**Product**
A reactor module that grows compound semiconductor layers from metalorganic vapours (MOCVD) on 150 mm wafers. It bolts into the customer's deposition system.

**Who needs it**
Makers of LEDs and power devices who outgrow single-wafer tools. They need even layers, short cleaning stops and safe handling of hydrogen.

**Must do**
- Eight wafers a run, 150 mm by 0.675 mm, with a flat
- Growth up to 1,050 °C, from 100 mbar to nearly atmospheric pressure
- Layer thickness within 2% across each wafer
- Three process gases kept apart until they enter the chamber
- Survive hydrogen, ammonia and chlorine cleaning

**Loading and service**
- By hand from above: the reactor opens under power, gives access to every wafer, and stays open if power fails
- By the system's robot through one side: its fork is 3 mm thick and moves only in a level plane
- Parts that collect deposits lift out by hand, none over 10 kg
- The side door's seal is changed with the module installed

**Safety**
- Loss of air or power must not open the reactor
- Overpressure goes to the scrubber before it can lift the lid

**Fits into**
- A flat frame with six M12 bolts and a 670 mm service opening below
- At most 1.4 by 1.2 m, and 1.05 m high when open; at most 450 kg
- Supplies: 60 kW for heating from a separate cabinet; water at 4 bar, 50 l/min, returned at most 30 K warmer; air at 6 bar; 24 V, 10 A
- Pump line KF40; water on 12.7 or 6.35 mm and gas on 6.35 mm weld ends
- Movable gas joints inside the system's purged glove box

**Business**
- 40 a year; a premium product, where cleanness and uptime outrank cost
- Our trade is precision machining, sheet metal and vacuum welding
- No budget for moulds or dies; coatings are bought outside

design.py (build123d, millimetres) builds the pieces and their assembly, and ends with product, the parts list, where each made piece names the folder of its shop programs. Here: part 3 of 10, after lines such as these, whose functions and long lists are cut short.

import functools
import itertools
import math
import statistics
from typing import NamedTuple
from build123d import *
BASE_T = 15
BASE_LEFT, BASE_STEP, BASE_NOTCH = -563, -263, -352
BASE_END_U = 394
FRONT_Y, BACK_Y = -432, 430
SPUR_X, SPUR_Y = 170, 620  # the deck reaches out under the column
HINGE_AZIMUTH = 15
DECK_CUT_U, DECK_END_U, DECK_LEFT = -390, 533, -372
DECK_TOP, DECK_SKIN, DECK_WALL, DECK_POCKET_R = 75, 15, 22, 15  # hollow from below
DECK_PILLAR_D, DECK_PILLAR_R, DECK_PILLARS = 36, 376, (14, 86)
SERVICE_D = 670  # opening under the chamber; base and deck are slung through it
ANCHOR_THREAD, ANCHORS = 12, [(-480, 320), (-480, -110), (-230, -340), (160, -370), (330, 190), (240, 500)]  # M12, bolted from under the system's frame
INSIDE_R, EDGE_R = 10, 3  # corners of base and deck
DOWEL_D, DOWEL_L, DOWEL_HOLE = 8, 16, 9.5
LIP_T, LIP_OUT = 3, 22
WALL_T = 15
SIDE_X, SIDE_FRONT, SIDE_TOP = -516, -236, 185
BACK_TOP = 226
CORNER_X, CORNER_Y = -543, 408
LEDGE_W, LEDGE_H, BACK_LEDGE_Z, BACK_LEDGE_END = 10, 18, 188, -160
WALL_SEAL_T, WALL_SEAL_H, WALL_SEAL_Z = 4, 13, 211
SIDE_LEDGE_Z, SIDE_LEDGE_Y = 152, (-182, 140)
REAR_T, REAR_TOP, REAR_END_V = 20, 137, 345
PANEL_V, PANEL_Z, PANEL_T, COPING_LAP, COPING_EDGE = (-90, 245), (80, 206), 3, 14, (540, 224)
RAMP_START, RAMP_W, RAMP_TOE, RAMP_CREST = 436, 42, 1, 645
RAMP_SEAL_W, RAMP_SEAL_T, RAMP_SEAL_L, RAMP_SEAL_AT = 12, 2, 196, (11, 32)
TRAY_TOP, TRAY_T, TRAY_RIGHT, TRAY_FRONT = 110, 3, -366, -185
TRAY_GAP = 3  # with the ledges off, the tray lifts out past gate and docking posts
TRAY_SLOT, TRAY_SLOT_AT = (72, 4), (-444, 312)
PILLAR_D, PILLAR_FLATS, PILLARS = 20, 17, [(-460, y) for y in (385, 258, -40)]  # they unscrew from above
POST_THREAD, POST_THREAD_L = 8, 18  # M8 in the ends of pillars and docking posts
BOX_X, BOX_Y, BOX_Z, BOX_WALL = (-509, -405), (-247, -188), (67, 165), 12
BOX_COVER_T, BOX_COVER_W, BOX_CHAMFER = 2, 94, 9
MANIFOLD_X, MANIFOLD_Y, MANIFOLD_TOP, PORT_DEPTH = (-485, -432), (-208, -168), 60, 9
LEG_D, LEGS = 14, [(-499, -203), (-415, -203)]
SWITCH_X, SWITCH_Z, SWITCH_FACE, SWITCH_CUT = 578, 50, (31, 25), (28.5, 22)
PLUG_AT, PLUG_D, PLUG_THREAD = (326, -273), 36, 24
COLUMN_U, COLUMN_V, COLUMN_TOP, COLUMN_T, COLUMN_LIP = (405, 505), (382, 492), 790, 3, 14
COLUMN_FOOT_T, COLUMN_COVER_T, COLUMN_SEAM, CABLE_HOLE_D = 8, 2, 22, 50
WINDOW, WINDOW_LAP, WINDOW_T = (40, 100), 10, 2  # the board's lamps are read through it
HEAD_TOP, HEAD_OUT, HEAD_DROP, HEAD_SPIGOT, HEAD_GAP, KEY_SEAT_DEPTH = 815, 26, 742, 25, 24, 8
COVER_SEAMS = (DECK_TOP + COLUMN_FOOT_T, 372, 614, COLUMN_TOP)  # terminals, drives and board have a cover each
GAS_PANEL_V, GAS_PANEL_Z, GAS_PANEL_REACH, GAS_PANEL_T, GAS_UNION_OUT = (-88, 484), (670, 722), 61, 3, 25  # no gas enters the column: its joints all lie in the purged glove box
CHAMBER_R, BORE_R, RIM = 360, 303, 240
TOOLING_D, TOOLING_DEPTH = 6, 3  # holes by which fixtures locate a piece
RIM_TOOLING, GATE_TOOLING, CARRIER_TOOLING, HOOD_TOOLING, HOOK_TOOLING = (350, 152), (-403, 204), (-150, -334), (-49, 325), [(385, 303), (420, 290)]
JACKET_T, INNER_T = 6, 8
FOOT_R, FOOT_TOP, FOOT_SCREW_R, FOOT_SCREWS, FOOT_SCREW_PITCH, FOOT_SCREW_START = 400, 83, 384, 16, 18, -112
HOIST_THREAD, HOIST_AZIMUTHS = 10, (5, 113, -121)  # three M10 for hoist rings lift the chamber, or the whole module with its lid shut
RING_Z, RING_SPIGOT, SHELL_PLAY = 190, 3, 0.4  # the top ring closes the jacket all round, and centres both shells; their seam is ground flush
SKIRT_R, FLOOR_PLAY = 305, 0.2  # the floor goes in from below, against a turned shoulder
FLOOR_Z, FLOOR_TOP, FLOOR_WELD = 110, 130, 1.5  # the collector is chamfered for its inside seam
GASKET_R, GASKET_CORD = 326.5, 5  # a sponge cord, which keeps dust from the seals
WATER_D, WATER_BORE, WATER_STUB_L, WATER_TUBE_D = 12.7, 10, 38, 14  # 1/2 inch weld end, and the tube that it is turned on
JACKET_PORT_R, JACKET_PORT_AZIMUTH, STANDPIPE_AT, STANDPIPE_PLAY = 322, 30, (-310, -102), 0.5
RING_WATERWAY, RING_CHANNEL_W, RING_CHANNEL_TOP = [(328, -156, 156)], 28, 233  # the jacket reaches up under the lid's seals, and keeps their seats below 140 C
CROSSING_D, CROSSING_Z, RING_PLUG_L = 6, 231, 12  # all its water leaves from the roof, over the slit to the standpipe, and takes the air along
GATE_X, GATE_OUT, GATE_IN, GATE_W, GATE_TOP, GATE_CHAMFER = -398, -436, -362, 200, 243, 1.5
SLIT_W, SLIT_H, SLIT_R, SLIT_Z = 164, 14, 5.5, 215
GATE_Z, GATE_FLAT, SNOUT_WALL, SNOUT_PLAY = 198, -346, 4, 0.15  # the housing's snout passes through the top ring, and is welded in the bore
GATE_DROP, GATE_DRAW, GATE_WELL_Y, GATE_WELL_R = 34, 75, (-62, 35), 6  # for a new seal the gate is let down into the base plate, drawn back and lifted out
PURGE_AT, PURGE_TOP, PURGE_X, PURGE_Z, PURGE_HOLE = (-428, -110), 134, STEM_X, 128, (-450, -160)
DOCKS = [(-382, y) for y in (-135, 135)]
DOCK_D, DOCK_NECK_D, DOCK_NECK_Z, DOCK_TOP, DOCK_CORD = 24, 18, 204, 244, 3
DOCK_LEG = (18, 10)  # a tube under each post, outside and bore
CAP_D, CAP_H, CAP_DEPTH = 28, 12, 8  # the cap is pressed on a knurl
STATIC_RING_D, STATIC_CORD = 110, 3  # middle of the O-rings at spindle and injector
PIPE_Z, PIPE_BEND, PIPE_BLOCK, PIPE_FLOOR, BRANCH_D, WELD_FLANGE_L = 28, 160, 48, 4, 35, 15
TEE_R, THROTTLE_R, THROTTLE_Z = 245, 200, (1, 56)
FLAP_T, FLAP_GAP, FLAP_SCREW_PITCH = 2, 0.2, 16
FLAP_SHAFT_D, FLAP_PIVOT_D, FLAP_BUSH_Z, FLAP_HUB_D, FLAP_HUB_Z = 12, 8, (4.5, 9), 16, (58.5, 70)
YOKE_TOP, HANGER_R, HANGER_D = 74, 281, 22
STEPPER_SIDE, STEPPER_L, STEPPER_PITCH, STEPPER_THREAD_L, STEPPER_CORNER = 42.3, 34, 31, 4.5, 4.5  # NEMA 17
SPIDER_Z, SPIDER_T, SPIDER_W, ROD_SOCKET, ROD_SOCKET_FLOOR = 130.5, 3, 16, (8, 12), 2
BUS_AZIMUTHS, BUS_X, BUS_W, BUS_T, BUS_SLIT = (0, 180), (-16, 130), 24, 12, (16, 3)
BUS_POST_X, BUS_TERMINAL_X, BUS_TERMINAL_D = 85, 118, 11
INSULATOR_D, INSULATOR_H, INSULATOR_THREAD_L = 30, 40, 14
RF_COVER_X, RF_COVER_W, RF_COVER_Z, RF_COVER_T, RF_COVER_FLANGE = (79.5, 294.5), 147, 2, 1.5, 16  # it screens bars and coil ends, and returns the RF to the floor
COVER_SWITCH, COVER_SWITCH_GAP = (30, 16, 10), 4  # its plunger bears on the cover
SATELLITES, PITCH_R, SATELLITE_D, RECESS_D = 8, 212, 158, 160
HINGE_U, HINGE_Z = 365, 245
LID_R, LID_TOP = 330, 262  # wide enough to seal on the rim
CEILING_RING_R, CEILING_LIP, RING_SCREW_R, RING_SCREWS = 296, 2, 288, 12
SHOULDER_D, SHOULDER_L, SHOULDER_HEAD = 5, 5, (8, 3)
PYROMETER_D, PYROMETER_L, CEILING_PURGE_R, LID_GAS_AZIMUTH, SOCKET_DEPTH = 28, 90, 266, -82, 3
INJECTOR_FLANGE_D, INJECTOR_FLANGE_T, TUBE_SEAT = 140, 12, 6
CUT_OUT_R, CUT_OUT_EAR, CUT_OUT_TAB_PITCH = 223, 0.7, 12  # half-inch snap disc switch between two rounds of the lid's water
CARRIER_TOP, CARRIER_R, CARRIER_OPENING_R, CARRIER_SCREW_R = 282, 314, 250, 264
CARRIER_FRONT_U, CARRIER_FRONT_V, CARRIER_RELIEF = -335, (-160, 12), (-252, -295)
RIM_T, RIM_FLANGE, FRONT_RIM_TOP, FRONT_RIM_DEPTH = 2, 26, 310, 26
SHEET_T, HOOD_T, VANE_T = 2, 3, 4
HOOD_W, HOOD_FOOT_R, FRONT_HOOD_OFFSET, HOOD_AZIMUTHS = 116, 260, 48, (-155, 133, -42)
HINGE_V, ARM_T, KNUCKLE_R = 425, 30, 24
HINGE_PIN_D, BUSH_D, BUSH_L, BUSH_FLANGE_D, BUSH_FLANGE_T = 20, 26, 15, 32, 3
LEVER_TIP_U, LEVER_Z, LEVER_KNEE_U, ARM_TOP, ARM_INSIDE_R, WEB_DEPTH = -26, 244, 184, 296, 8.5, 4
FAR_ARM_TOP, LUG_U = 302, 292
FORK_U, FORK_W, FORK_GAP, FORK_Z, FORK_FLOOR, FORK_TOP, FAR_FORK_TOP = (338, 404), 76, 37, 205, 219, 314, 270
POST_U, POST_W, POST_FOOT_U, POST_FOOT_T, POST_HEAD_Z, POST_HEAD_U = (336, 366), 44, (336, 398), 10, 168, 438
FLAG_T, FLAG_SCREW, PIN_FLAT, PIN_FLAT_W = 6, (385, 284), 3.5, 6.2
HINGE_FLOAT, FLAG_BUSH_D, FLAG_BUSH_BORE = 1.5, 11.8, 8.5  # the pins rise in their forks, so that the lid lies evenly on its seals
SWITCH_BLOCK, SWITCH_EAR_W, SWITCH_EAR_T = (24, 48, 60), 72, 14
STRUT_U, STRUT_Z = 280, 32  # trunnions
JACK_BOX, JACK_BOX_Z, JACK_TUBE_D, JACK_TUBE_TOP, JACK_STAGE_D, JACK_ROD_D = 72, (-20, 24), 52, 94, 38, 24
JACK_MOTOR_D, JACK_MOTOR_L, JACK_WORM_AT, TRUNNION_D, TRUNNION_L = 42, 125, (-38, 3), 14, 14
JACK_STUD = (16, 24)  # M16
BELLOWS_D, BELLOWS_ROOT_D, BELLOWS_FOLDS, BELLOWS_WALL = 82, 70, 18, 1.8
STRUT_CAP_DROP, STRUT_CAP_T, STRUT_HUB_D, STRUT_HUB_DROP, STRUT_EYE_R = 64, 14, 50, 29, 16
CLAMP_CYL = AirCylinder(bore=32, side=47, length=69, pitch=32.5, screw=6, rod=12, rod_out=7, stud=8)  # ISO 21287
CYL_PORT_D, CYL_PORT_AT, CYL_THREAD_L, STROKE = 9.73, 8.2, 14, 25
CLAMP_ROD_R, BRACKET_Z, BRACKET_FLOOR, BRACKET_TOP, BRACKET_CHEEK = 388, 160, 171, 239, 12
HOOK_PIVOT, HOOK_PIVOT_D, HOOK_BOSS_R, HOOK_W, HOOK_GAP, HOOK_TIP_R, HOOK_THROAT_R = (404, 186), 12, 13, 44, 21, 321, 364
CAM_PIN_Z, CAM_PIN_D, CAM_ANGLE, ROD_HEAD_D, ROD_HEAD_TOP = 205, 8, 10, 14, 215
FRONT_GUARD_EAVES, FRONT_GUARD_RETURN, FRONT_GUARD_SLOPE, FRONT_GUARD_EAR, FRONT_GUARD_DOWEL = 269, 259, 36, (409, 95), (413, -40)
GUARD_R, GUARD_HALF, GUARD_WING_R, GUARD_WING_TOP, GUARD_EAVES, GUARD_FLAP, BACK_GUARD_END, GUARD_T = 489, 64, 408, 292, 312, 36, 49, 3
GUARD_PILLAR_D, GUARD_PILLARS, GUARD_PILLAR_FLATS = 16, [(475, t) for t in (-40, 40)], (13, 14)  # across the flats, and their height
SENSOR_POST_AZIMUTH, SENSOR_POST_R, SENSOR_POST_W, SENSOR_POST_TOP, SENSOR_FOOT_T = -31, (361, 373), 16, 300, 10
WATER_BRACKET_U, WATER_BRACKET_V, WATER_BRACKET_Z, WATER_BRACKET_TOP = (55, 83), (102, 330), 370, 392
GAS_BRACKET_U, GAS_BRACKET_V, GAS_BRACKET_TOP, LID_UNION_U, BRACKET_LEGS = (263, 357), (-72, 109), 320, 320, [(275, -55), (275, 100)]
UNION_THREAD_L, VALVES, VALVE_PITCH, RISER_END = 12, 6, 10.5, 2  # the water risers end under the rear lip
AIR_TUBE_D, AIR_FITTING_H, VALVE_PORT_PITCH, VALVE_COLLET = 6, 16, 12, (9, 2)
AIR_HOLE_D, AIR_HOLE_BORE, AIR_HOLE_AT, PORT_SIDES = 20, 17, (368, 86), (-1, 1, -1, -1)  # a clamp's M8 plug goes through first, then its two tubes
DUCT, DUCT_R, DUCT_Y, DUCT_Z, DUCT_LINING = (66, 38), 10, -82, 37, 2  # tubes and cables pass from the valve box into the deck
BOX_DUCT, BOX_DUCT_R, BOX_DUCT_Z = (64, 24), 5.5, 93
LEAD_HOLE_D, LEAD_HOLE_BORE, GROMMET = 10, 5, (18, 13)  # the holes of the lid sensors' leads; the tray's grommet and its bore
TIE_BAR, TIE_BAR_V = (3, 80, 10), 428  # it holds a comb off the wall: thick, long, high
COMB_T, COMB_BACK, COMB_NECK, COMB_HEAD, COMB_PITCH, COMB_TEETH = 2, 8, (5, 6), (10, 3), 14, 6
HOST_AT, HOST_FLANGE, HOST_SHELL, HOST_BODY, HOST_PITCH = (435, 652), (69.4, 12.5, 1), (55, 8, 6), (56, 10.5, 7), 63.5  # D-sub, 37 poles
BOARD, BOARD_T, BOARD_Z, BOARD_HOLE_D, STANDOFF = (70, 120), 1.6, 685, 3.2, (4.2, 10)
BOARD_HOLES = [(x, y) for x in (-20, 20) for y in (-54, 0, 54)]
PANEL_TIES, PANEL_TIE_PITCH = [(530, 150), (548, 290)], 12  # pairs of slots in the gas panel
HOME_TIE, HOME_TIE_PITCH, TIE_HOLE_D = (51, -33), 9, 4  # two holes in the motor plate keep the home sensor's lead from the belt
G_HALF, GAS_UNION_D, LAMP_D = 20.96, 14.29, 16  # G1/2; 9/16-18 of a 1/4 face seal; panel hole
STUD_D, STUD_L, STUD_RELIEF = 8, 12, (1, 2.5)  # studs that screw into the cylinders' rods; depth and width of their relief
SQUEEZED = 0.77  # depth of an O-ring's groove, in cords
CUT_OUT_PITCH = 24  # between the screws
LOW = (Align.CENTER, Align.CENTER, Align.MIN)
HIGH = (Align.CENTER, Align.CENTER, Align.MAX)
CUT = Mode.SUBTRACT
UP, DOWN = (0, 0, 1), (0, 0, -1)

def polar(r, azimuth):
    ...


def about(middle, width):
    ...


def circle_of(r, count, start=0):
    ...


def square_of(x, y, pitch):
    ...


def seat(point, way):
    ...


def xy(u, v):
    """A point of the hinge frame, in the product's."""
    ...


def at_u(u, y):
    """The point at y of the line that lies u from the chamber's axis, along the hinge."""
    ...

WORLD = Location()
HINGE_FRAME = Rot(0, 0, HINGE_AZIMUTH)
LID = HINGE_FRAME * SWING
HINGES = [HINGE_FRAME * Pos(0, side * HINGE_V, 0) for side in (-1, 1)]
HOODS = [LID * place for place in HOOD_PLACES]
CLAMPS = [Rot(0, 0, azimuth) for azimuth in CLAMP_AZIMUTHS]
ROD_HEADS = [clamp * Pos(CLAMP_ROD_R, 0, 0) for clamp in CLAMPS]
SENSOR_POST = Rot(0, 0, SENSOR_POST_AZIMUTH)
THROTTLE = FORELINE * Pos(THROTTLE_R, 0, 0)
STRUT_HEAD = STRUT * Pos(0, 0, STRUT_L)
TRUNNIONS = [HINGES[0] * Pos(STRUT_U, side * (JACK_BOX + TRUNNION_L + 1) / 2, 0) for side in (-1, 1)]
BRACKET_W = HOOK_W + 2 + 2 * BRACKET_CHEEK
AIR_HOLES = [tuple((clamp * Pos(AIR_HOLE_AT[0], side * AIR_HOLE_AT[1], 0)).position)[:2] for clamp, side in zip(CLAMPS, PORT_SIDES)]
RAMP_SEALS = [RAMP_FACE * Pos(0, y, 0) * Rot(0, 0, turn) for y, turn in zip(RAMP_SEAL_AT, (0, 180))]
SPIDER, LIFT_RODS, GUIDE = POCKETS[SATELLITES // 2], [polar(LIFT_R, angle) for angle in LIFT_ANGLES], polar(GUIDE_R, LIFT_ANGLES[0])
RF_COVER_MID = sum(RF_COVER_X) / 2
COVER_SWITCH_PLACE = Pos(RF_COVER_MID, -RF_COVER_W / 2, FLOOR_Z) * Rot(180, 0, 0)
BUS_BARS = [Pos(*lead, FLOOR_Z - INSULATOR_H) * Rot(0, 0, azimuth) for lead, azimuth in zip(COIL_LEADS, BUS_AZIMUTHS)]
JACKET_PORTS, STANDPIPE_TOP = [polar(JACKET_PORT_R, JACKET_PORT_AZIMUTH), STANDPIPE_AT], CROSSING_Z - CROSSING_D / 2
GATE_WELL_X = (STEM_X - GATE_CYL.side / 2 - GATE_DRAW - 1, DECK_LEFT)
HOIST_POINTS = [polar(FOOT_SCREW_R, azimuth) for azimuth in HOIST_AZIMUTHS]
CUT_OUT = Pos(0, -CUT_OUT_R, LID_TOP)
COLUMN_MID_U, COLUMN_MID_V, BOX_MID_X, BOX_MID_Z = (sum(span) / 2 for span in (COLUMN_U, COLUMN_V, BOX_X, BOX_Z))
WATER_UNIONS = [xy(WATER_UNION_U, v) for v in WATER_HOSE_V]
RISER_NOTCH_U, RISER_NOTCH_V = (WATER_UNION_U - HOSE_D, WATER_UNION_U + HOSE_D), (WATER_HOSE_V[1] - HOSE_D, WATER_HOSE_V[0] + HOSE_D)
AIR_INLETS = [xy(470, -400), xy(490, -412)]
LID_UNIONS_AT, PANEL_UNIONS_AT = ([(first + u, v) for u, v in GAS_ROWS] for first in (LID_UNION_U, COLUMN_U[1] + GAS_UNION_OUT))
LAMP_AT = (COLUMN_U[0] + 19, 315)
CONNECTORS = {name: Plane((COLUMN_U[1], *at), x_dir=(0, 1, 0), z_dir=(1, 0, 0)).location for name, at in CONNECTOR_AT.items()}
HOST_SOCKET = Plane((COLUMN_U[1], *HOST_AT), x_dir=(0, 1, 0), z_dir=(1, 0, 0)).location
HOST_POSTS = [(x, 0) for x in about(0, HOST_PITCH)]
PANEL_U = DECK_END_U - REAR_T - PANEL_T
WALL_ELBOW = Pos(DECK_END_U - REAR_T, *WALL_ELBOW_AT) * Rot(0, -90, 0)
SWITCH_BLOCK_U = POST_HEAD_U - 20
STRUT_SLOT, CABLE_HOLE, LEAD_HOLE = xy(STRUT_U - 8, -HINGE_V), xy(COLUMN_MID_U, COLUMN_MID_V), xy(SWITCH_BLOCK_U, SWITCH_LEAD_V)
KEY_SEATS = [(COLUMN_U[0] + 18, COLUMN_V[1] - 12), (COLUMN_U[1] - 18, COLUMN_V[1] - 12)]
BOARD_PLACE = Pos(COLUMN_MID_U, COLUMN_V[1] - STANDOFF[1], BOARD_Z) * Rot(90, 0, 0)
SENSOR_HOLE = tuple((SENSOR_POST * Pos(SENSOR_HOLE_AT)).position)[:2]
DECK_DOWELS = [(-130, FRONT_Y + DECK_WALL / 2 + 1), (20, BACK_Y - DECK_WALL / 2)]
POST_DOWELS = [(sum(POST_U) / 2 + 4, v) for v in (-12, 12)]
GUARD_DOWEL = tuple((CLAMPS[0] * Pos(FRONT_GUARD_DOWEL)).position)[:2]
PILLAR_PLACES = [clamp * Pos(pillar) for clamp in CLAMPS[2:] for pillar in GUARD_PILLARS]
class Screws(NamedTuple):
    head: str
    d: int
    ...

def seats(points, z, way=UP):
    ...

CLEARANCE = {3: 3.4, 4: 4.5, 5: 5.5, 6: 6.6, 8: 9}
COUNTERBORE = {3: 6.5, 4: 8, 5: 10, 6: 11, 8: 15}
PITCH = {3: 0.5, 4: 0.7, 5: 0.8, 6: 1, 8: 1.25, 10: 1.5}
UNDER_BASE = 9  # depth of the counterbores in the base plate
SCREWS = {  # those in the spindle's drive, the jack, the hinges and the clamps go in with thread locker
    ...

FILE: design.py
    "flap": Screws("Button", 3, 6, [seat((-FLAP_T / 2, 0, z), (-1, 0, 0)) for z in (PIPE_Z - FLAP_SCREW_PITCH / 2, PIPE_Z + FLAP_SCREW_PITCH / 2)], (THROTTLE,)),
    "flap shaft": Screws("Set", 4, 6, [seat((-FLAP_HUB_D / 2, 0, FLAP_HUB_Z[0] + 4), (-1, 0, 0))], (THROTTLE,)),
    "throttle motor": Screws("Cap", 3, 10, seats(square_of(0, 0, STEPPER_PITCH), YOKE_TOP - 6.5, DOWN), (THROTTLE,)),
    "yoke": Screws("Cap", 5, 20, seats([(32, t) for t in (-15, 15)], YOKE_TOP - 6), (THROTTLE,)),
    "hanger": Screws("Cap", 8, 65, seats([(HANGER_R - THROTTLE_R, 0)], THROTTLE_Z[1], DOWN), (THROTTLE,)),
    "insulators": Screws("Stud", 8, 20, seats([(BUS_POST_X, 0)], INSULATOR_H - 10, DOWN), tuple(BUS_BARS)),
    "bus bars": Screws("Cap", 8, 25, seats([(BUS_POST_X, 0)], -BUS_T, DOWN), tuple(BUS_BARS)),
    "bus clamps": Screws("Cap", 5, 25, [seat((BUS_X[0] + 6, -BUS_W / 2, -BUS_T / 2), (0, -1, 0))], tuple(BUS_BARS)),

    "RF cover": Screws("Button", 5, 10, seats([(RF_COVER_MID + x, side * (RF_COVER_W / 2 + 9)) for x in (-80, 80) for side in (-1, 1)], FLOOR_Z - RF_COVER_T, DOWN)),
    "cover switch": Screws("Cap", 4, 16, seats([(x, COVER_SWITCH_GAP + COVER_SWITCH[1] / 2) for x in (-10, 10)], COVER_SWITCH[2]), (COVER_SWITCH_PLACE,)),
    "spider": Screws("Vented", 4, 8, seats([(0, 0)], SPIDER_Z + SPIDER_T), (SPIDER,)),
    "ceiling ring": Screws("Shoulder", 4, 10, seats(circle_of(RING_SCREW_R, RING_SCREWS), RIM - SHOULDER_L, DOWN), (LID,)),
    "water bracket": Screws("Button", 5, 12, seats([(sum(WATER_BRACKET_U) / 2, WATER_BRACKET_V[1] - v) for v in (12, 57)], CARRIER_TOP + GAS_PANEL_T), (LID,)),
    "gas bracket": Screws("Cap", 6, 50, seats(BRACKET_LEGS, GAS_BRACKET_TOP), (LID,)),
    "injector": Screws("Cap", 6, 20, seats(circle_of(INJECTOR_FLANGE_D / 2 - 7, 6, 30), LID_TOP + INJECTOR_FLANGE_T), (LID,)),
    "cut-out": Screws("Button", 3, 6, seats([(x, 0) for x in (-CUT_OUT_PITCH / 2, CUT_OUT_PITCH / 2)], CUT_OUT_EAR), (LID * CUT_OUT,)),
    "carrier": Screws("Cap", 8, 20, seats(circle_of(CARRIER_SCREW_R, 12, 15), CARRIER_TOP - 10), (LID,)),
    "lift arm": Screws("Cap", 8, 25, seats([(u, -HINGE_V) for u in (-4, 58, 120)], LEVER_Z + 8, DOWN), (LID,)),
    "hinge arm": Screws("Cap", 8, 35, seats([(u, v) for u in (100, 165) for v in (295, 330)], FAR_ARM_TOP), (LID,)),
    "lid pad": Screws("Cap", 6, 25, seats([(160, -318), (188, -310)], CARRIER_TOP - 4), (LID,)),
    **{name: Screws("Button", 5, 12, seats([(HOOD_FOOT_R + 12, t) for t in (-30, 30)], CARRIER_TOP + thick), tuple(frames))
       for name, thick, frames in (("hoods", HOOD_T, HOODS[:2]), ("vane", VANE_T, HOODS[2:]))},
    "side rim": Screws("Button", 5, 10, seats([(145, -426), (27, -426), (-60, -408), (-235, -318)], CARRIER_TOP + RIM_T), (LID,)),
    "front rim": Screws("Button", 5, 10, seats([(CARRIER_FRONT_U + FRONT_RIM_DEPTH + 13, v) for v in (-50, 0)], CARRIER_TOP + RIM_T), (LID,)),
    "hinge posts": Screws("Cap", 8, 25, seats([(u, v) for u in (POST_FOOT_U[0] + 10, POST_FOOT_U[1] - 12) for v in (-30, 30)], DECK_TOP + POST_FOOT_T), tuple(HINGES)),
    "forks": Screws("Cap", 8, 30, seats([(u, 0) for u in (FORK_U[0] + 13, FORK_U[1] - 13)], FORK_FLOOR - 8), tuple(HINGES)),
    "flag": Screws("Button", 8, 16, [seat((FLAG_SCREW[0], -FORK_W / 2 - FLAG_T - 0.2, FLAG_SCREW[1]), (0, -1, 0))], (HINGES[0],)),
    "far pin": Screws("Set", 6, 16, seats([(HINGE_U, (FORK_W + FORK_GAP) / 4)], HINGE_Z + HINGE_PIN_D / 2 - PIN_FLAT + HINGE_FLOAT + 16), (HINGES[1],)),
    "lid switch": Screws("Cap", 4, 30, seats([(SWITCH_BLOCK_U, v) for v in (-30, 30)], FORK_Z + SWITCH_EAR_T), (HINGES[0],)),
    "trunnions": Screws("Cap", 6, 20, seats([(u, 0) for u in (25, 39)], UNDER_BASE, DOWN), tuple(TRUNNIONS)),
    "strut head": Screws("Set", 4, 16, [seat((0, -JACK_STUD[0] / 2 - 16, JACK_STUD[1] - 3 - STRUT_CAP_DROP), (0, -1, 0))], (STRUT_HEAD,)),
    "cylinders": Screws("Cap", 6, 12, seats(square_of(CLAMP_ROD_R, 0, CLAMP_CYL.pitch), BRACKET_FLOOR - 7), tuple(CLAMPS)),
    "hook pivots": Screws("Set", 5, 20, seats([(HOOK_PIVOT[0], (BRACKET_W - BRACKET_CHEEK) / 2)], BRACKET_Z, DOWN), tuple(CLAMPS)),
    "cam pins": Screws("Set", 4, 6, seats([(0, 0)], ROD_HEAD_TOP), tuple(ROD_HEADS)),
    "guards": Screws("Button", 6, 12, seats(GUARD_PILLARS, GUARD_EAVES + GUARD_T), tuple(CLAMPS[2:])),
    "guard foot": Screws("Button", 5, 16, seats([FRONT_GUARD_EAR], FOOT_TOP), (CLAMPS[0],)),
    "sensor post": Screws("Button", 6, 16, seats([(FOOT_SCREW_R + 4, t) for t in (-10, 10)], FOOT_TOP + SENSOR_FOOT_T), (SENSOR_POST,)),
}


# ---- Features that many pieces share; each works on the part being built
def block(xs, ys, zs, mode=Mode.ADD, r=0):
    """A box between two x, two y and two z; r rounds its upright edges."""
    with BuildSketch(Plane.XY.offset(zs[0])) as plan:
        with Locations((sum(xs) / 2, sum(ys) / 2)):
            Rectangle(xs[1] - xs[0], ys[1] - ys[0])
        if r:
            fillet(plan.vertices(), r)
    extrude(plan.sketch, amount=zs[1] - zs[0], mode=mode)


def disc(d, zs, mode=Mode.ADD, at=((0, 0),), bore=0):
    with BuildSketch(Plane.XY.offset(zs[0])) as plan:
        with Locations(*at):
            Circle(d / 2)
            if bore:
                Circle(bore / 2, mode=CUT)
    extrude(plan.sketch, amount=zs[1] - zs[0], mode=mode)


def rod(d, start, way, length, mode=Mode.ADD):
    with Locations(seat(start, way)):
        Cylinder(d / 2, length, align=LOW, mode=mode)


def drill(d, start, way, depth):
    """A blind hole that ends in the drill's point."""
    with Locations(seat(start, way)):
        Cylinder(d / 2, depth, align=LOW, mode=CUT)
        with Locations((0, 0, depth)):
            Cone(d / 2, 0, 0.3 * d, align=LOW, mode=CUT)


def stud(shoulder, way, d=STUD_D):
    """A thread with its relief and lead-in, up (1) or down (-1) from a shoulder."""
    r, (deep, width) = d / 2, STUD_RELIEF
    turned([(x, shoulder + way * z) for x, z in ((0, 0), (r - deep, 0), (r - deep, width), (r, width), (r, STUD_L - 1), (r - 1, STUD_L), (0, STUD_L))])


def outline(points, r=0):
    """A polygon whose corners are rounded by r, or by the third number of their point."""
    corners = [tuple(point[:2]) for point in points]
    radii = [point[2] if len(point) > 2 else r for point in points]
    area = sum(a[0] * b[1] - a[1] * b[0] for a, b in zip(corners, [*corners[1:], corners[0]]))
    with BuildSketch() as shape:
        Polygon(*(corners if area > 0 else corners[::-1]), align=None)
        for radius in set(radii) - {0}:
            fillet([shape.vertices().sort_by_distance(corner)[0] for corner, each in zip(corners, radii) if each == radius], radius)
    return shape.sketch


def hollow_corners(sketch):
    """The sharp inside corners of a sketch, where a cutter leaves its radius."""
    face = sketch.face()
    return [corner for corner in face.vertices() if sum(face.is_inside(Vector(corner) + Vector(polar(0.2, turn))) for turn in range(1, 360, 6)) > 31]


def from_above(sketch, zs, mode=Mode.ADD):
    extrude(Plane.XY.offset(zs[0]) * sketch, amount=zs[1] - zs[0], dir=UP, mode=mode)


def from_side(sketch, ys, mode=Mode.ADD):
    """A sketch in x and z, drawn out between two y."""
    extrude(Plane.XZ.offset(-ys[0]) * sketch, amount=ys[1] - ys[0], dir=(0, 1, 0), mode=mode)


def turned(points, mode=Mode.ADD):
    revolve(Plane.XZ * outline(points), Axis.Z, mode=mode)


def folded(points, t):
    """The section of a sheet whose middle follows the points, bent to an inside radius of one thickness."""
    normals = [(Vector(end) - Vector(start)).normalized().rotate(Axis.Z, 90) for start, end in zip(points, points[1:])]

    def skin(side):
        for point, before, after in zip(points, normals[:1] + normals, normals + normals[-1:]):
            x, y, _ = Vector(point) + (before + after) * side * t / 2 / (1 + before.dot(after))
            yield x, y, 0 if before is after else t if side * before.cross(after).Z > 0 else 2 * t

    return outline([*skin(1), *list(skin(-1))[::-1]])


def waterway(rounds, width):
    """A channel that runs round the axis on each radius in turn, and straight from one to the next."""
    with BuildSketch() as channel:
        for r, first, last in rounds:
            SlotArc(Edge.make_three_point_arc(*[polar(r, azimuth) for azimuth in (first, (first + last) / 2, last)]), width)
        for (r, _, last), (onward, first, _) in zip(rounds, rounds[1:]):
            start, end = Vector(polar(r, last)), Vector(polar(onward, first))
            SlotCenterPoint((start + end) / 2, end, width)
    return channel.sketch


def places_of(name, frame):
    """The seats of a set: in its own frame, or every copy as seen from the frame given."""
    screws = SCREWS[name]
    return screws.seats if frame is None else [frame.inverse() * each * place for each in screws.frames for place in screws.seats]


def clear(*names, frame=None, sunk=0):
    """Clearance holes; sunk is the depth of their counterbores."""
    for name in names:
        with Locations(*places_of(name, frame)):
            Cylinder(CLEARANCE[SCREWS[name].d] / 2, SCREWS[name].length, align=HIGH, mode=CUT)
            if sunk:
                Cylinder(COUNTERBORE[SCREWS[name].d] / 2, sunk, align=LOW, mode=CUT)


def tap(*names, frame=None, further=0):
    """Tapped holes, three pitches past the screws' tips; further takes them through."""
    for name in names:
        with Locations(*places_of(name, frame)):
            Cylinder(SCREWS[name].d / 2, SCREWS[name].length + 3 * PITCH[SCREWS[name].d] + further, align=HIGH, mode=CUT)


# ---- Base, deck and walls
def riser_notch(edge, floor):
    """The system's water lines come up between base plate and rear lip."""
    near, far = RISER_NOTCH_V
    return [xy(edge, near), (*xy(floor, near), INSIDE_R), (*xy(floor, far), INSIDE_R), xy(edge, far)]


def make_base_plate():
    with BuildPart() as plate:
        from_above(outline([(BASE_LEFT, BASE_STEP), (BASE_NOTCH, BASE_STEP, INSIDE_R), at_u(DECK_CUT_U, FRONT_Y + 2), at_u(BASE_END_U, FRONT_Y + 2),
                            *riser_notch(BASE_END_U, RISER_NOTCH_U[0]), at_u(BASE_END_U, SPUR_Y),
                            (SPUR_X, SPUR_Y), (SPUR_X, BACK_Y + WALL_T, INSIDE_R), (BASE_LEFT, BACK_Y + WALL_T)], EDGE_R), (0, BASE_T))
        disc(SERVICE_D, (0, BASE_T), CUT)
        disc(ANCHOR_THREAD, (0, BASE_T), CUT, ANCHORS)
        block(GATE_WELL_X, GATE_WELL_Y, (0, BASE_T), CUT, r=GATE_WELL_R)
        disc(STUD_D, (0, BASE_T), CUT, PILLARS)
        half, reach = JACK_BOX / 2 + 0.5, JACK_BOX / 2 + JACK_MOTOR_L + 10  # the jack swings in this window, and is changed through it
        wide, deep = TRUNNION_D / 2 + 1, half + TRUNNION_L + 1
        notch = [(-wide, -half), (-wide, -deep), (wide, -deep), (wide, -half)]
        window = [(-68, -half), *notch, (46, -half), (46, half), *[(-u, -v) for u, v in notch], (-15.5, half), (-15.5, reach), (-68, reach)]
        from_above(outline([xy(STRUT_U + u, v - HINGE_V) for u, v in window], 3.5), (0, BASE_T), CUT)
        disc(DOWEL_D, (BASE_T - DOWEL_HOLE, BASE_T), CUT, DECK_DOWELS)
        clear("deck", "side wall", "back wall", "corner post", "valve box", "air manifold", "docking posts", "trunnions", frame=WORLD, sunk=UNDER_BASE)
        tap("base edge", further=BASE_T)
        tap("base earth", "base ties", frame=WORLD)
    return plate.part


def deck_plan(inset):
    cut_u, end_u, left = DECK_CUT_U + inset, DECK_END_U - inset, DECK_LEFT + inset
    cos, sin = polar(1, HINGE_AZIMUTH)
    return [at_u(cut_u, FRONT_Y + inset), at_u(end_u, FRONT_Y + inset), at_u(end_u, SPUR_Y - inset), (SPUR_X + inset, SPUR_Y - inset),
            (SPUR_X + inset, BACK_Y - inset), (left, BACK_Y - inset), (left, (cut_u - left * cos) / sin)]


def make_deck():
    room = (BASE_T, DECK_TOP - DECK_SKIN)
    with BuildPart() as deck:
        from_above(outline([(*corner, INSIDE_R if corner == (SPUR_X, BACK_Y) else EDGE_R) for corner in deck_plan(0)]), (BASE_T, DECK_TOP))
        from_above(outline(deck_plan(DECK_WALL), DECK_POCKET_R), room, CUT)
        disc(DECK_PILLAR_D, room, at=[*[polar(DECK_PILLAR_R, azimuth) for azimuth in DECK_PILLARS], xy(HINGE_U, -HINGE_V), xy(HINGE_U, HINGE_V)])
        disc(SERVICE_D, (BASE_T, DECK_TOP), CUT)
        with BuildSketch(Plane.XY.offset(room[1])):  # the strut leans in this slot
            with Locations(STRUT_SLOT):
                SlotOverall(BELLOWS_D + 28, BELLOWS_D + 8, rotation=HINGE_AZIMUTH)
        extrude(amount=DECK_SKIN, mode=CUT)
        with BuildSketch(Plane.XZ.offset(-FRONT_Y)):
            with Locations((SWITCH_X, SWITCH_Z)):
                RectangleRounded(*SWITCH_CUT, 2)
        extrude(amount=-DECK_WALL - 1, mode=CUT)
        disc(PLUG_THREAD, (room[1], DECK_TOP), CUT, [PLUG_AT])
        disc(PLUG_D + 1, (DECK_TOP - 3, DECK_TOP), CUT, [PLUG_AT])
        disc(G_HALF, (room[1], DECK_TOP), CUT, WATER_UNIONS)
        disc(CYL_PORT_D, (room[1], DECK_TOP), CUT, AIR_INLETS)
        disc(CABLE_HOLE_D, (room[1], DECK_TOP), CUT, [CABLE_HOLE])
        disc(AIR_HOLE_D, (room[1], DECK_TOP), CUT, AIR_HOLES)
        for point in HOIST_POINTS:
            drill(HOIST_THREAD + 2, (*point, DECK_TOP), DOWN, 10)
        disc(LEAD_HOLE_D, (room[1], DECK_TOP), CUT, [LEAD_HOLE, SENSOR_HOLE])
        disc(DOWEL_D, (BASE_T, BASE_T + DOWEL_HOLE), CUT, DECK_DOWELS)
        disc(DOWEL_D, (DECK_TOP - DOWEL_HOLE, DECK_TOP), CUT, [xy(u, v + side * HINGE_V) for side in (-1, 1) for u, v in POST_DOWELS] + [GUARD_DOWEL])
        disc(STUD_D, (room[1], DECK_TOP), CUT, [place.position for place in PILLAR_PLACES])
        with BuildSketch(Plane.YZ.offset(DECK_LEFT)):
            with Locations((DUCT_Y, DUCT_Z)):
                RectangleRounded(*DUCT, DUCT_R)
        extrude(amount=DECK_WALL + 1, mode=CUT)
        clear("ramp", "column", frame=WORLD)
        clear("rear wall", sunk=7)
        tap("deck", "deck earth", "deck top", "rear lip", "chamber", "hinge posts", "guard foot", "cable clips", "deck ties", frame=WORLD)
    return deck.part


def make_rear_lip():
    with BuildPart() as lip:
        spans = [(BASE_END_U + 1, FRONT_Y), (DECK_END_U + LIP_OUT, FRONT_Y), (DECK_END_U + LIP_OUT, SPUR_Y), (BASE_END_U + 1, SPUR_Y)]
        from_above(outline([at_u(u, y) for u, y in spans] + riser_notch(BASE_END_U + 1, RISER_NOTCH_U[1])[::-1], 5), (BASE_T - LIP_T, BASE_T))
        clear("rear lip")
    return lip.part


def make_side_wall():
    with BuildPart() as wall:
        block((SIDE_X - WALL_T, SIDE_X), (SIDE_FRONT, CORNER_Y), (BASE_T, SIDE_TOP))
        tap("side wall", "wall earth")
        clear("side ledge")
    return wall.part


def make_back_wall():
    with BuildPart() as wall:
        block((SIDE_X, SPUR_X - INSIDE_R), (BACK_Y, BACK_Y + WALL_T), (BASE_T, BACK_TOP))
        tap("back wall")
        clear("back ledge")
    return wall.part


def make_corner_post():
    with BuildPart() as post:
        block((CORNER_X, SIDE_X), (CORNER_Y, BACK_Y + WALL_T), (BASE_T, BACK_TOP))
        tap("corner post", "post earth")
    return post.part


def make_side_ledge():
    with BuildPart() as ledge:
        block((SIDE_X, SIDE_X + LEDGE_W), SIDE_LEDGE_Y, (SIDE_LEDGE_Z, SIDE_LEDGE_Z + LEDGE_H))
        tap("side ledge")
    return ledge.part


def make_back_ledge():
    with BuildPart() as ledge:
        block((SIDE_X, BACK_LEDGE_END), (BACK_Y - LEDGE_W, BACK_Y), (BACK_LEDGE_Z, BACK_LEDGE_Z + LEDGE_H))
        tap("back ledge")
    return ledge.part


def make_wall_seal():
    with BuildPart() as strip:
        block((SIDE_X + 2, SPUR_X - INSIDE_R), (BACK_Y - WALL_SEAL_T, BACK_Y), (WALL_SEAL_Z, WALL_SEAL_Z + WALL_SEAL_H))
    return strip.part


def make_rear_wall():
    cos, sin = polar(1, HINGE_AZIMUTH)
    us = (DECK_END_U - REAR_T, DECK_END_U)
    with BuildPart() as wall:
        from_above(outline([*[(u, (FRONT_Y + RAMP_W - u * sin) / cos) for u in us], *[(u, REAR_END_V) for u in us[::-1]]]), (DECK_TOP, REAR_TOP))
        rod(CYL_PORT_D, WALL_ELBOW.position, (1, 0, 0), REAR_T, CUT)
        tap("rear wall", "rear panel", "rear earth", frame=HINGE_FRAME)
    return wall.part


def make_rear_panel():
    with BuildPart() as panel:
        block((PANEL_U, PANEL_U + PANEL_T), PANEL_V, PANEL_Z)
        clear("rear panel")
        tap("coping")
    return panel.part


def make_rear_coping():
    u = PANEL_U - SHEET_T / 2
    with BuildPart() as coping:
        from_side(folded([(u, PANEL_Z[1] - COPING_LAP), (u, PANEL_Z[1] + 3), COPING_EDGE], SHEET_T), PANEL_V)
        clear("coping")
    return coping.part


def make_ramp():
    ys = (FRONT_Y, FRONT_Y + RAMP_W)
    with BuildPart() as ramp:
        from_above(outline([(RAMP_START, ys[0]), at_u(DECK_END_U, ys[0]), at_u(DECK_END_U, ys[1]), (RAMP_START, ys[1])]), (DECK_TOP, REAR_TOP))
        from_side(outline([(RAMP_START, DECK_TOP + RAMP_TOE), (RAMP_CREST, REAR_TOP), (RAMP_START, REAR_TOP)]), ys, CUT)
        with BuildSketch(*[Plane(place) for place in RAMP_SEALS]):
            RectangleRounded(RAMP_SEAL_L, RAMP_SEAL_W, 3.5)
        extrude(amount=-RAMP_SEAL_T, mode=CUT)
        tap("ramp", "ramp seals", frame=WORLD)
    return ramp.part


def make_ramp_seal():
    with BuildPart() as strip:
        block(about(0, RAMP_SEAL_L - 0.4), about(0, RAMP_SEAL_W - 0.4), (-RAMP_SEAL_T, 0), r=3.5)
        clear("ramp seals")
    return strip.part


def make_tray():
    with BuildPart() as tray:
        gate, post, back = (GATE_OUT - TRAY_GAP, GATE_W / 2 + 1), (DOCKS[1][0] - CAP_D / 2 - 1, DOCKS[1][1] + CAP_D / 2 + 1), BACK_Y - WALL_SEAL_T - 0.5
        from_above(outline([(SIDE_X + 0.5, TRAY_FRONT), (BOX_X[1], TRAY_FRONT), (post[0], TRAY_FRONT + post[0] - BOX_X[1]), (post[0], -gate[1]), (gate[0], -gate[1]), gate,
                            (post[0], gate[1]), post, (TRAY_RIGHT, post[1]), (DECK_LEFT - 4, back), (SIDE_X + 0.5, back)], 2), (TRAY_TOP - TRAY_T, TRAY_TOP))
        disc(GROMMET[0], (TRAY_TOP - TRAY_T, TRAY_TOP), CUT, [PURGE_HOLE])
        with BuildSketch(Plane.XY.offset(TRAY_TOP)):  # vent
            with Locations(TRAY_SLOT_AT):
                SlotOverall(*TRAY_SLOT, rotation=90)
        extrude(amount=-TRAY_T, mode=CUT)
        clear("tray")
    return tray.part


def make_tray_pillar():
    top = TRAY_TOP - TRAY_T
    with BuildPart() as pillar:
        disc(PILLAR_D, (BASE_T, top))
        stud(BASE_T, -1)
        for side in (-1, 1):
            block(about(0, PILLAR_D), sorted((side * PILLAR_FLATS / 2, side * PILLAR_FLATS)), (top - POST_THREAD_L, top), CUT)
        disc(POST_THREAD, (top - POST_THREAD_L, top), CUT)
    return pillar.part


def make_docking_post():
    with BuildPart() as post:
        disc(DOCK_D, (TRAY_TOP, DOCK_NECK_Z))
        disc(DOCK_NECK_D, (DOCK_NECK_Z, DOCK_TOP + CAP_DEPTH))
        chamfer(post.edges().sort_by(Axis.Z)[-1], 1)
        disc(POST_THREAD, (TRAY_TOP, TRAY_TOP + POST_THREAD_L), CUT)
    return post.part


def make_dock_leg():
    return tube_end(*DOCK_LEG, TRAY_TOP - BASE_T)


def make_post_cap():
    with BuildPart() as cap:
        disc(CAP_D, (DOCK_TOP, DOCK_TOP + CAP_H))
        fillet(cap.edges().sort_by(Axis.Z)[-1], 2)
        disc(DOCK_NECK_D - 0.08, (DOCK_TOP, DOCK_TOP + CAP_DEPTH), CUT)
    return cap.part


def make_valve_box():
    with BuildPart() as box:
        block(BOX_X, BOX_Y, BOX_Z)
        chamfer(box.edges().filter_by(Axis.X).group_by(Axis.Z)[-1].sort_by(Axis.Y)[0], BOX_CHAMFER + 1)
        with BuildSketch(Plane.XZ.offset(-BOX_Y[0])):
            with Locations((BOX_MID_X, BOX_MID_Z)):
                RectangleRounded(68, BOX_Z[1] - BOX_Z[0] - 2 * BOX_WALL, 8.5)
        extrude(amount=BOX_Y[0] - BOX_Y[1] + BOX_WALL, mode=CUT)
        with BuildSketch(Plane.XZ.offset(-BOX_Y[1])):
            with Locations((BOX_MID_X, BOX_DUCT_Z)):
                RectangleRounded(*BOX_DUCT, BOX_DUCT_R)
        extrude(amount=BOX_WALL, mode=CUT)
        tap("valve box", "box cover")
        clear("valve terminal")
    return box.part


def make_valve_box_cover():
    front, top = BOX_Y[0] - BOX_COVER_T / 2, BOX_Z[1] + BOX_COVER_T / 2
    with BuildPart() as cover:
        section = folded([(front, BOX_Z[0]), (front, top - BOX_CHAMFER), (front + BOX_CHAMFER, top), (BOX_Y[1], top)], BOX_COVER_T)
        extrude(Plane.YZ.offset(BOX_MID_X) * section, amount=BOX_COVER_W / 2, both=True)
        clear("box cover")
    return cover.part


def manifold_ports():
    x, y, z = sum(MANIFOLD_X) / 2, sum(MANIFOLD_Y) / 2, MANIFOLD_TOP - 16
    return [seat((MANIFOLD_X[1], y, z), (1, 0, 0)), seat((x, MANIFOLD_Y[1], z), (0, 1, 0))]


def make_air_manifold():
    with BuildPart() as manifold:
        block(MANIFOLD_X, MANIFOLD_Y, (BASE_T, MANIFOLD_TOP), r=2)
        with Locations(*manifold_ports()):  # G1/8
            Cylinder(CYL_PORT_D / 2, PORT_DEPTH, align=HIGH, mode=CUT)
        for port in manifold_ports():
            drill(AIR_TUBE_D, port.position, -port.z_axis.direction, 31)
        tap("air manifold")
    return manifold.part


def make_box_leg():
    with BuildPart() as leg:
        disc(LEG_D, (BASE_T, BOX_Z[0]), bore=CLEARANCE[6])
    return leg.part


def column_section():
    """The middle of the column's sheet from lip to lip; the seam of its two pieces lies in the back."""
    (u0, u1), (v0, v1) = [(low + COLUMN_T / 2, high - COLUMN_T / 2) for low, high in (COLUMN_U, COLUMN_V)]
    return [(u0 + COLUMN_LIP, v0), (u0, v0), (u0, v1), (u1 - COLUMN_SEAM, v1), (u1, v1), (u1, v0), (u1 - COLUMN_LIP, v0)]

def make_column():
    with BuildPart() as column:
        from_above(folded(column_section()[:4], COLUMN_T), (DECK_TOP + COLUMN_FOOT_T, COLUMN_TOP))
        with BuildSketch(Plane.YZ.offset(COLUMN_U[0])):  # vent and tie holes
            with Locations((COLUMN_V[1] - 32, 305)):
                SlotOverall(36, 7, rotation=90)
            with Locations(*[(COLUMN_V[1] - 18, z) for z in (378, 390, 432)]):
                Circle(2.5)
        extrude(amount=COLUMN_T, mode=CUT)
        block((LAMP_AT[0] - 12, COLUMN_MID_U), about(COLUMN_V[0], 3 * COLUMN_T), about(LAMP_AT[1], 24), CUT)  # room for the lamp's nut
        with Locations(*[BOARD_PLACE * Pos(*hole) for hole in BOARD_HOLES]):
            Cylinder(STANDOFF[0] / 2, STANDOFF[1], align=HIGH, mode=CUT)
        tap("column cover", "drive cover", "board cover", "rail", "terminal rail", "trunking", frame=HINGE_FRAME)
    return column.part


def make_column_side():
    with BuildPart() as side:
        from_above(folded(column_section()[3:], COLUMN_T), (DECK_TOP + COLUMN_FOOT_T, COLUMN_TOP))
        with Locations(*CONNECTORS.values()):
            Cylinder(LAMP_D / 2 + 0.1, COLUMN_T, align=HIGH, mode=CUT)
        with BuildSketch(Plane(HOST_SOCKET)):
            RectangleRounded(HOST_BODY[0] + 0.6, HOST_BODY[1] + 0.6, 2)
            with Locations(*HOST_POSTS):  # M3
                Circle(1.5)
        extrude(amount=-COLUMN_T, mode=CUT)
        tap("column ties", frame=HINGE_FRAME)
        tap("column cover", "drive cover", "board cover", "gas panel")
        clear("column head", "column bond", frame=HINGE_FRAME)
    return side.part


def make_tie_bar():
    thick, long, high = TIE_BAR
    with BuildPart() as bar:
        with BuildSketch(Plane.YZ):
            with Locations((0, -COMB_NECK[1] / 2 - 1)):
                Rectangle(long, high, align=(Align.CENTER, Align.MAX))
        extrude(amount=thick)
    return bar.part


def make_tie_comb():
    """A bundle is tied to the neck of each tooth."""
    neck = COMB_NECK[1]
    with BuildPart() as comb:
        with BuildSketch(Plane.YZ.offset(TIE_BAR[0])) as blank:
            with Locations((0, -(neck + COMB_BACK) / 2)):
                Rectangle(TIE_BAR[1], COMB_BACK)
            with GridLocations(COMB_PITCH, 0, COMB_TEETH, 1):
                Rectangle(*COMB_NECK)
                with Locations((0, (neck + COMB_HEAD[1]) / 2)):
                    Rectangle(*COMB_HEAD)
            fillet(blank.vertices(), 1)
        extrude(amount=COMB_T)
    return comb.part


def make_column_foot():
    with BuildPart() as foot:
        block(COLUMN_U, COLUMN_V, (DECK_TOP, DECK_TOP + COLUMN_FOOT_T), r=2 * COLUMN_T)
        disc(CABLE_HOLE_D, (DECK_TOP, DECK_TOP + COLUMN_FOOT_T), CUT, [(COLUMN_MID_U, COLUMN_MID_V)])
        tap("column", "earth")
    return foot.part


def cover_sheet(k):
    """One of the column's three covers, counted from below."""
    low, high = COVER_SEAMS[k:k + 2]
    with BuildSketch() as sheet:
        with Locations((COLUMN_MID_U, (low + high) / 2)):
            RectangleRounded(COLUMN_U[1] - COLUMN_U[0] - 2, high - low - 1, 2)
    return sheet.sketch


def make_column_cover():
    with BuildPart() as cover:
        with BuildSketch(Plane.XZ.offset(-COLUMN_V[0])):
            add(cover_sheet(0))
            with Locations(*[(COLUMN_U[1] - 24, z) for z in (150, 178)]):  # vents
                SlotOverall(46, 4, rotation=-50, mode=CUT)
            with Locations(LAMP_AT):
                Circle(LAMP_D / 2 + 0.1, mode=CUT)
        extrude(amount=COLUMN_COVER_T)
        clear("column cover")
    return cover.part


def make_drive_cover():
    with BuildPart() as cover:
        with BuildSketch(Plane.XZ.offset(-COLUMN_V[0])):
            add(cover_sheet(1))
        extrude(amount=COLUMN_COVER_T)
        clear("drive cover")
    return cover.part


def make_gas_panel():
    (low, under), u = GAS_PANEL_Z, COLUMN_U[1] + GAS_PANEL_T / 2
    with BuildPart() as panel:
        from_side(folded([(u, low), (u, under + GAS_PANEL_T / 2), (COLUMN_U[1] + GAS_PANEL_REACH, under + GAS_PANEL_T / 2)], GAS_PANEL_T), GAS_PANEL_V)
        disc(GAS_UNION_D + 0.4, (under, under + GAS_PANEL_T), CUT, PANEL_UNIONS_AT)
        with BuildSketch(Plane.XY.offset(under)):
            with Locations(*PANEL_TIES), GridLocations(PANEL_TIE_PITCH, 0, 2, 1):
                SlotOverall(2 * TIE_HOLE_D, TIE_HOLE_D, rotation=90)
        extrude(amount=GAS_PANEL_T, mode=CUT)
        clear("gas panel", "panel clip", frame=HINGE_FRAME)
    return panel.part


def make_board_cover():
    with BuildPart() as cover:
        with BuildSketch(Plane.XZ.offset(-COLUMN_V[0])):
            add(cover_sheet(2))
            with Locations((COLUMN_MID_U, BOARD_Z)):
                RectangleRounded(*WINDOW, 4, mode=CUT)
        extrude(amount=COLUMN_COVER_T)
        clear("board cover")
    return cover.part


def make_board_window():
    with BuildPart() as pane:
        with BuildSketch(Plane.XZ.offset(COLUMN_COVER_T - COLUMN_V[0])):
            with Locations((COLUMN_MID_U, BOARD_Z)):
                RectangleRounded(*[side + 2 * WINDOW_LAP for side in WINDOW], 6)
        extrude(amount=WINDOW_T)
    return pane.part


def make_water_riser():
    return tube_end(WATER_D, WATER_BORE, DECK_TOP - DECK_SKIN + SOCKET_DEPTH - RISER_END)


def make_interlock_board():
    with BuildPart() as board:
        block(about(0, BOARD[0]), about(0, BOARD[1]), (0, BOARD_T))
        disc(BOARD_HOLE_D, (0, BOARD_T), CUT, BOARD_HOLES)
    return board.part


def make_column_head():
    far = COLUMN_V[1] + HEAD_OUT
    with BuildPart() as head:
        block(COLUMN_U, (COLUMN_V[0], far), (COLUMN_TOP, HEAD_TOP))
        block(COLUMN_U, (COLUMN_V[1] + 1, far), (HEAD_DROP, COLUMN_TOP))  # pad for the glove box's frame
        block((COLUMN_U[0] + COLUMN_T + 0.5, COLUMN_U[1] - COLUMN_T), (COLUMN_V[0] + COLUMN_T + 0.5, COLUMN_V[1] - HEAD_GAP), (COLUMN_TOP - HEAD_SPIGOT, COLUMN_TOP), r=2 * COLUMN_T)
        for u, v in KEY_SEATS:
            block(about(u, 16), about(v, 56), (HEAD_TOP - KEY_SEAT_DEPTH, HEAD_TOP), CUT, r=5.5)
        tap("column head")
    return head.part


# ---- Chamber: a welded vessel with a water jacket
def slit(x, wider=0, mode=CUT):
    """The loading slit, from x outward; wider gives it a wall all round."""
    with BuildSketch(Plane.YZ.offset(x)) as mouth:
        with Locations((0, SLIT_Z)):
            RectangleRounded(SLIT_W + 2 * wider, SLIT_H + 2 * wider, SLIT_R + wider)
    extrude(mouth.sketch, amount=GATE_OUT - x, mode=mode)


def static_groove(z, way):
    """The groove of the O-ring in a face at z, on which a flange bears."""
    disc(STATIC_RING_D + 1.3 * STATIC_CORD, sorted((z, z + way * SQUEEZED * STATIC_CORD)), CUT, bore=STATIC_RING_D - 1.3 * STATIC_CORD)


def make_foot_flange():
    zs = (DECK_TOP, FOOT_TOP)
    with BuildPart() as flange:
        disc(2 * FOOT_R, zs, bore=2 * SKIRT_R)
        from_above(outline(deck_plan(0)), zs, Mode.INTERSECT)
        disc(WATER_D, zs, CUT, JACKET_PORTS)
        disc(AIR_HOLE_D + 1, zs, CUT, AIR_HOLES)
        disc(LEAD_HOLE_D + 1, zs, CUT, [SENSOR_HOLE])
        disc(HOIST_THREAD, zs, CUT, HOIST_POINTS)
        clear("chamber")
        tap("sensor post", frame=WORLD)
    return flange.part


def make_inner_wall():
    with BuildPart() as wall:
        disc(2 * (BORE_R + INNER_T), (FOOT_TOP, RING_Z), bore=2 * BORE_R)
        disc(2 * SKIRT_R, (FOOT_TOP, FLOOR_TOP), CUT)
    return wall.part


def make_jacket():
    with BuildPart() as jacket:
        disc(2 * CHAMBER_R, (FOOT_TOP, RING_Z), bore=2 * (CHAMBER_R - JACKET_T))
    return jacket.part


def make_top_ring():
    with BuildPart() as ring:
        disc(2 * CHAMBER_R, (RING_Z, RIM), bore=2 * BORE_R)
        disc(2 * (CHAMBER_R - JACKET_T - SHELL_PLAY), (RING_Z - RING_SPIGOT, RING_Z), bore=2 * (BORE_R + INNER_T + SHELL_PLAY))
        disc(2 * GASKET_R + GASKET_CORD + 1, (RIM - 0.8 * GASKET_CORD, RIM), CUT, bore=2 * GASKET_R - GASKET_CORD - 1)
        block((GATE_OUT, GATE_FLAT), about(0, 2 * GATE_W), (GATE_Z, RIM), CUT)
        slit(-PITCH_R, SNOUT_WALL + SNOUT_PLAY)
        disc(TOOLING_D, (RIM - TOOLING_DEPTH, RIM), CUT, [polar(*RIM_TOOLING)])
        from_above(waterway(RING_WATERWAY, RING_CHANNEL_W), (RING_Z - RING_SPIGOT, RING_CHANNEL_TOP), CUT)
        disc(WATER_TUBE_D + STANDPIPE_PLAY, (RING_Z - RING_SPIGOT, CROSSING_Z + CROSSING_D / 2 + 0.2), CUT, [STANDPIPE_AT])
        rod(CROSSING_D, (*STANDPIPE_AT, CROSSING_Z), (0, 1, 0), CHAMBER_R, CUT)
    return ring.part


def make_ring_plug():
    return tube_end(CROSSING_D, 0, RING_PLUG_L)
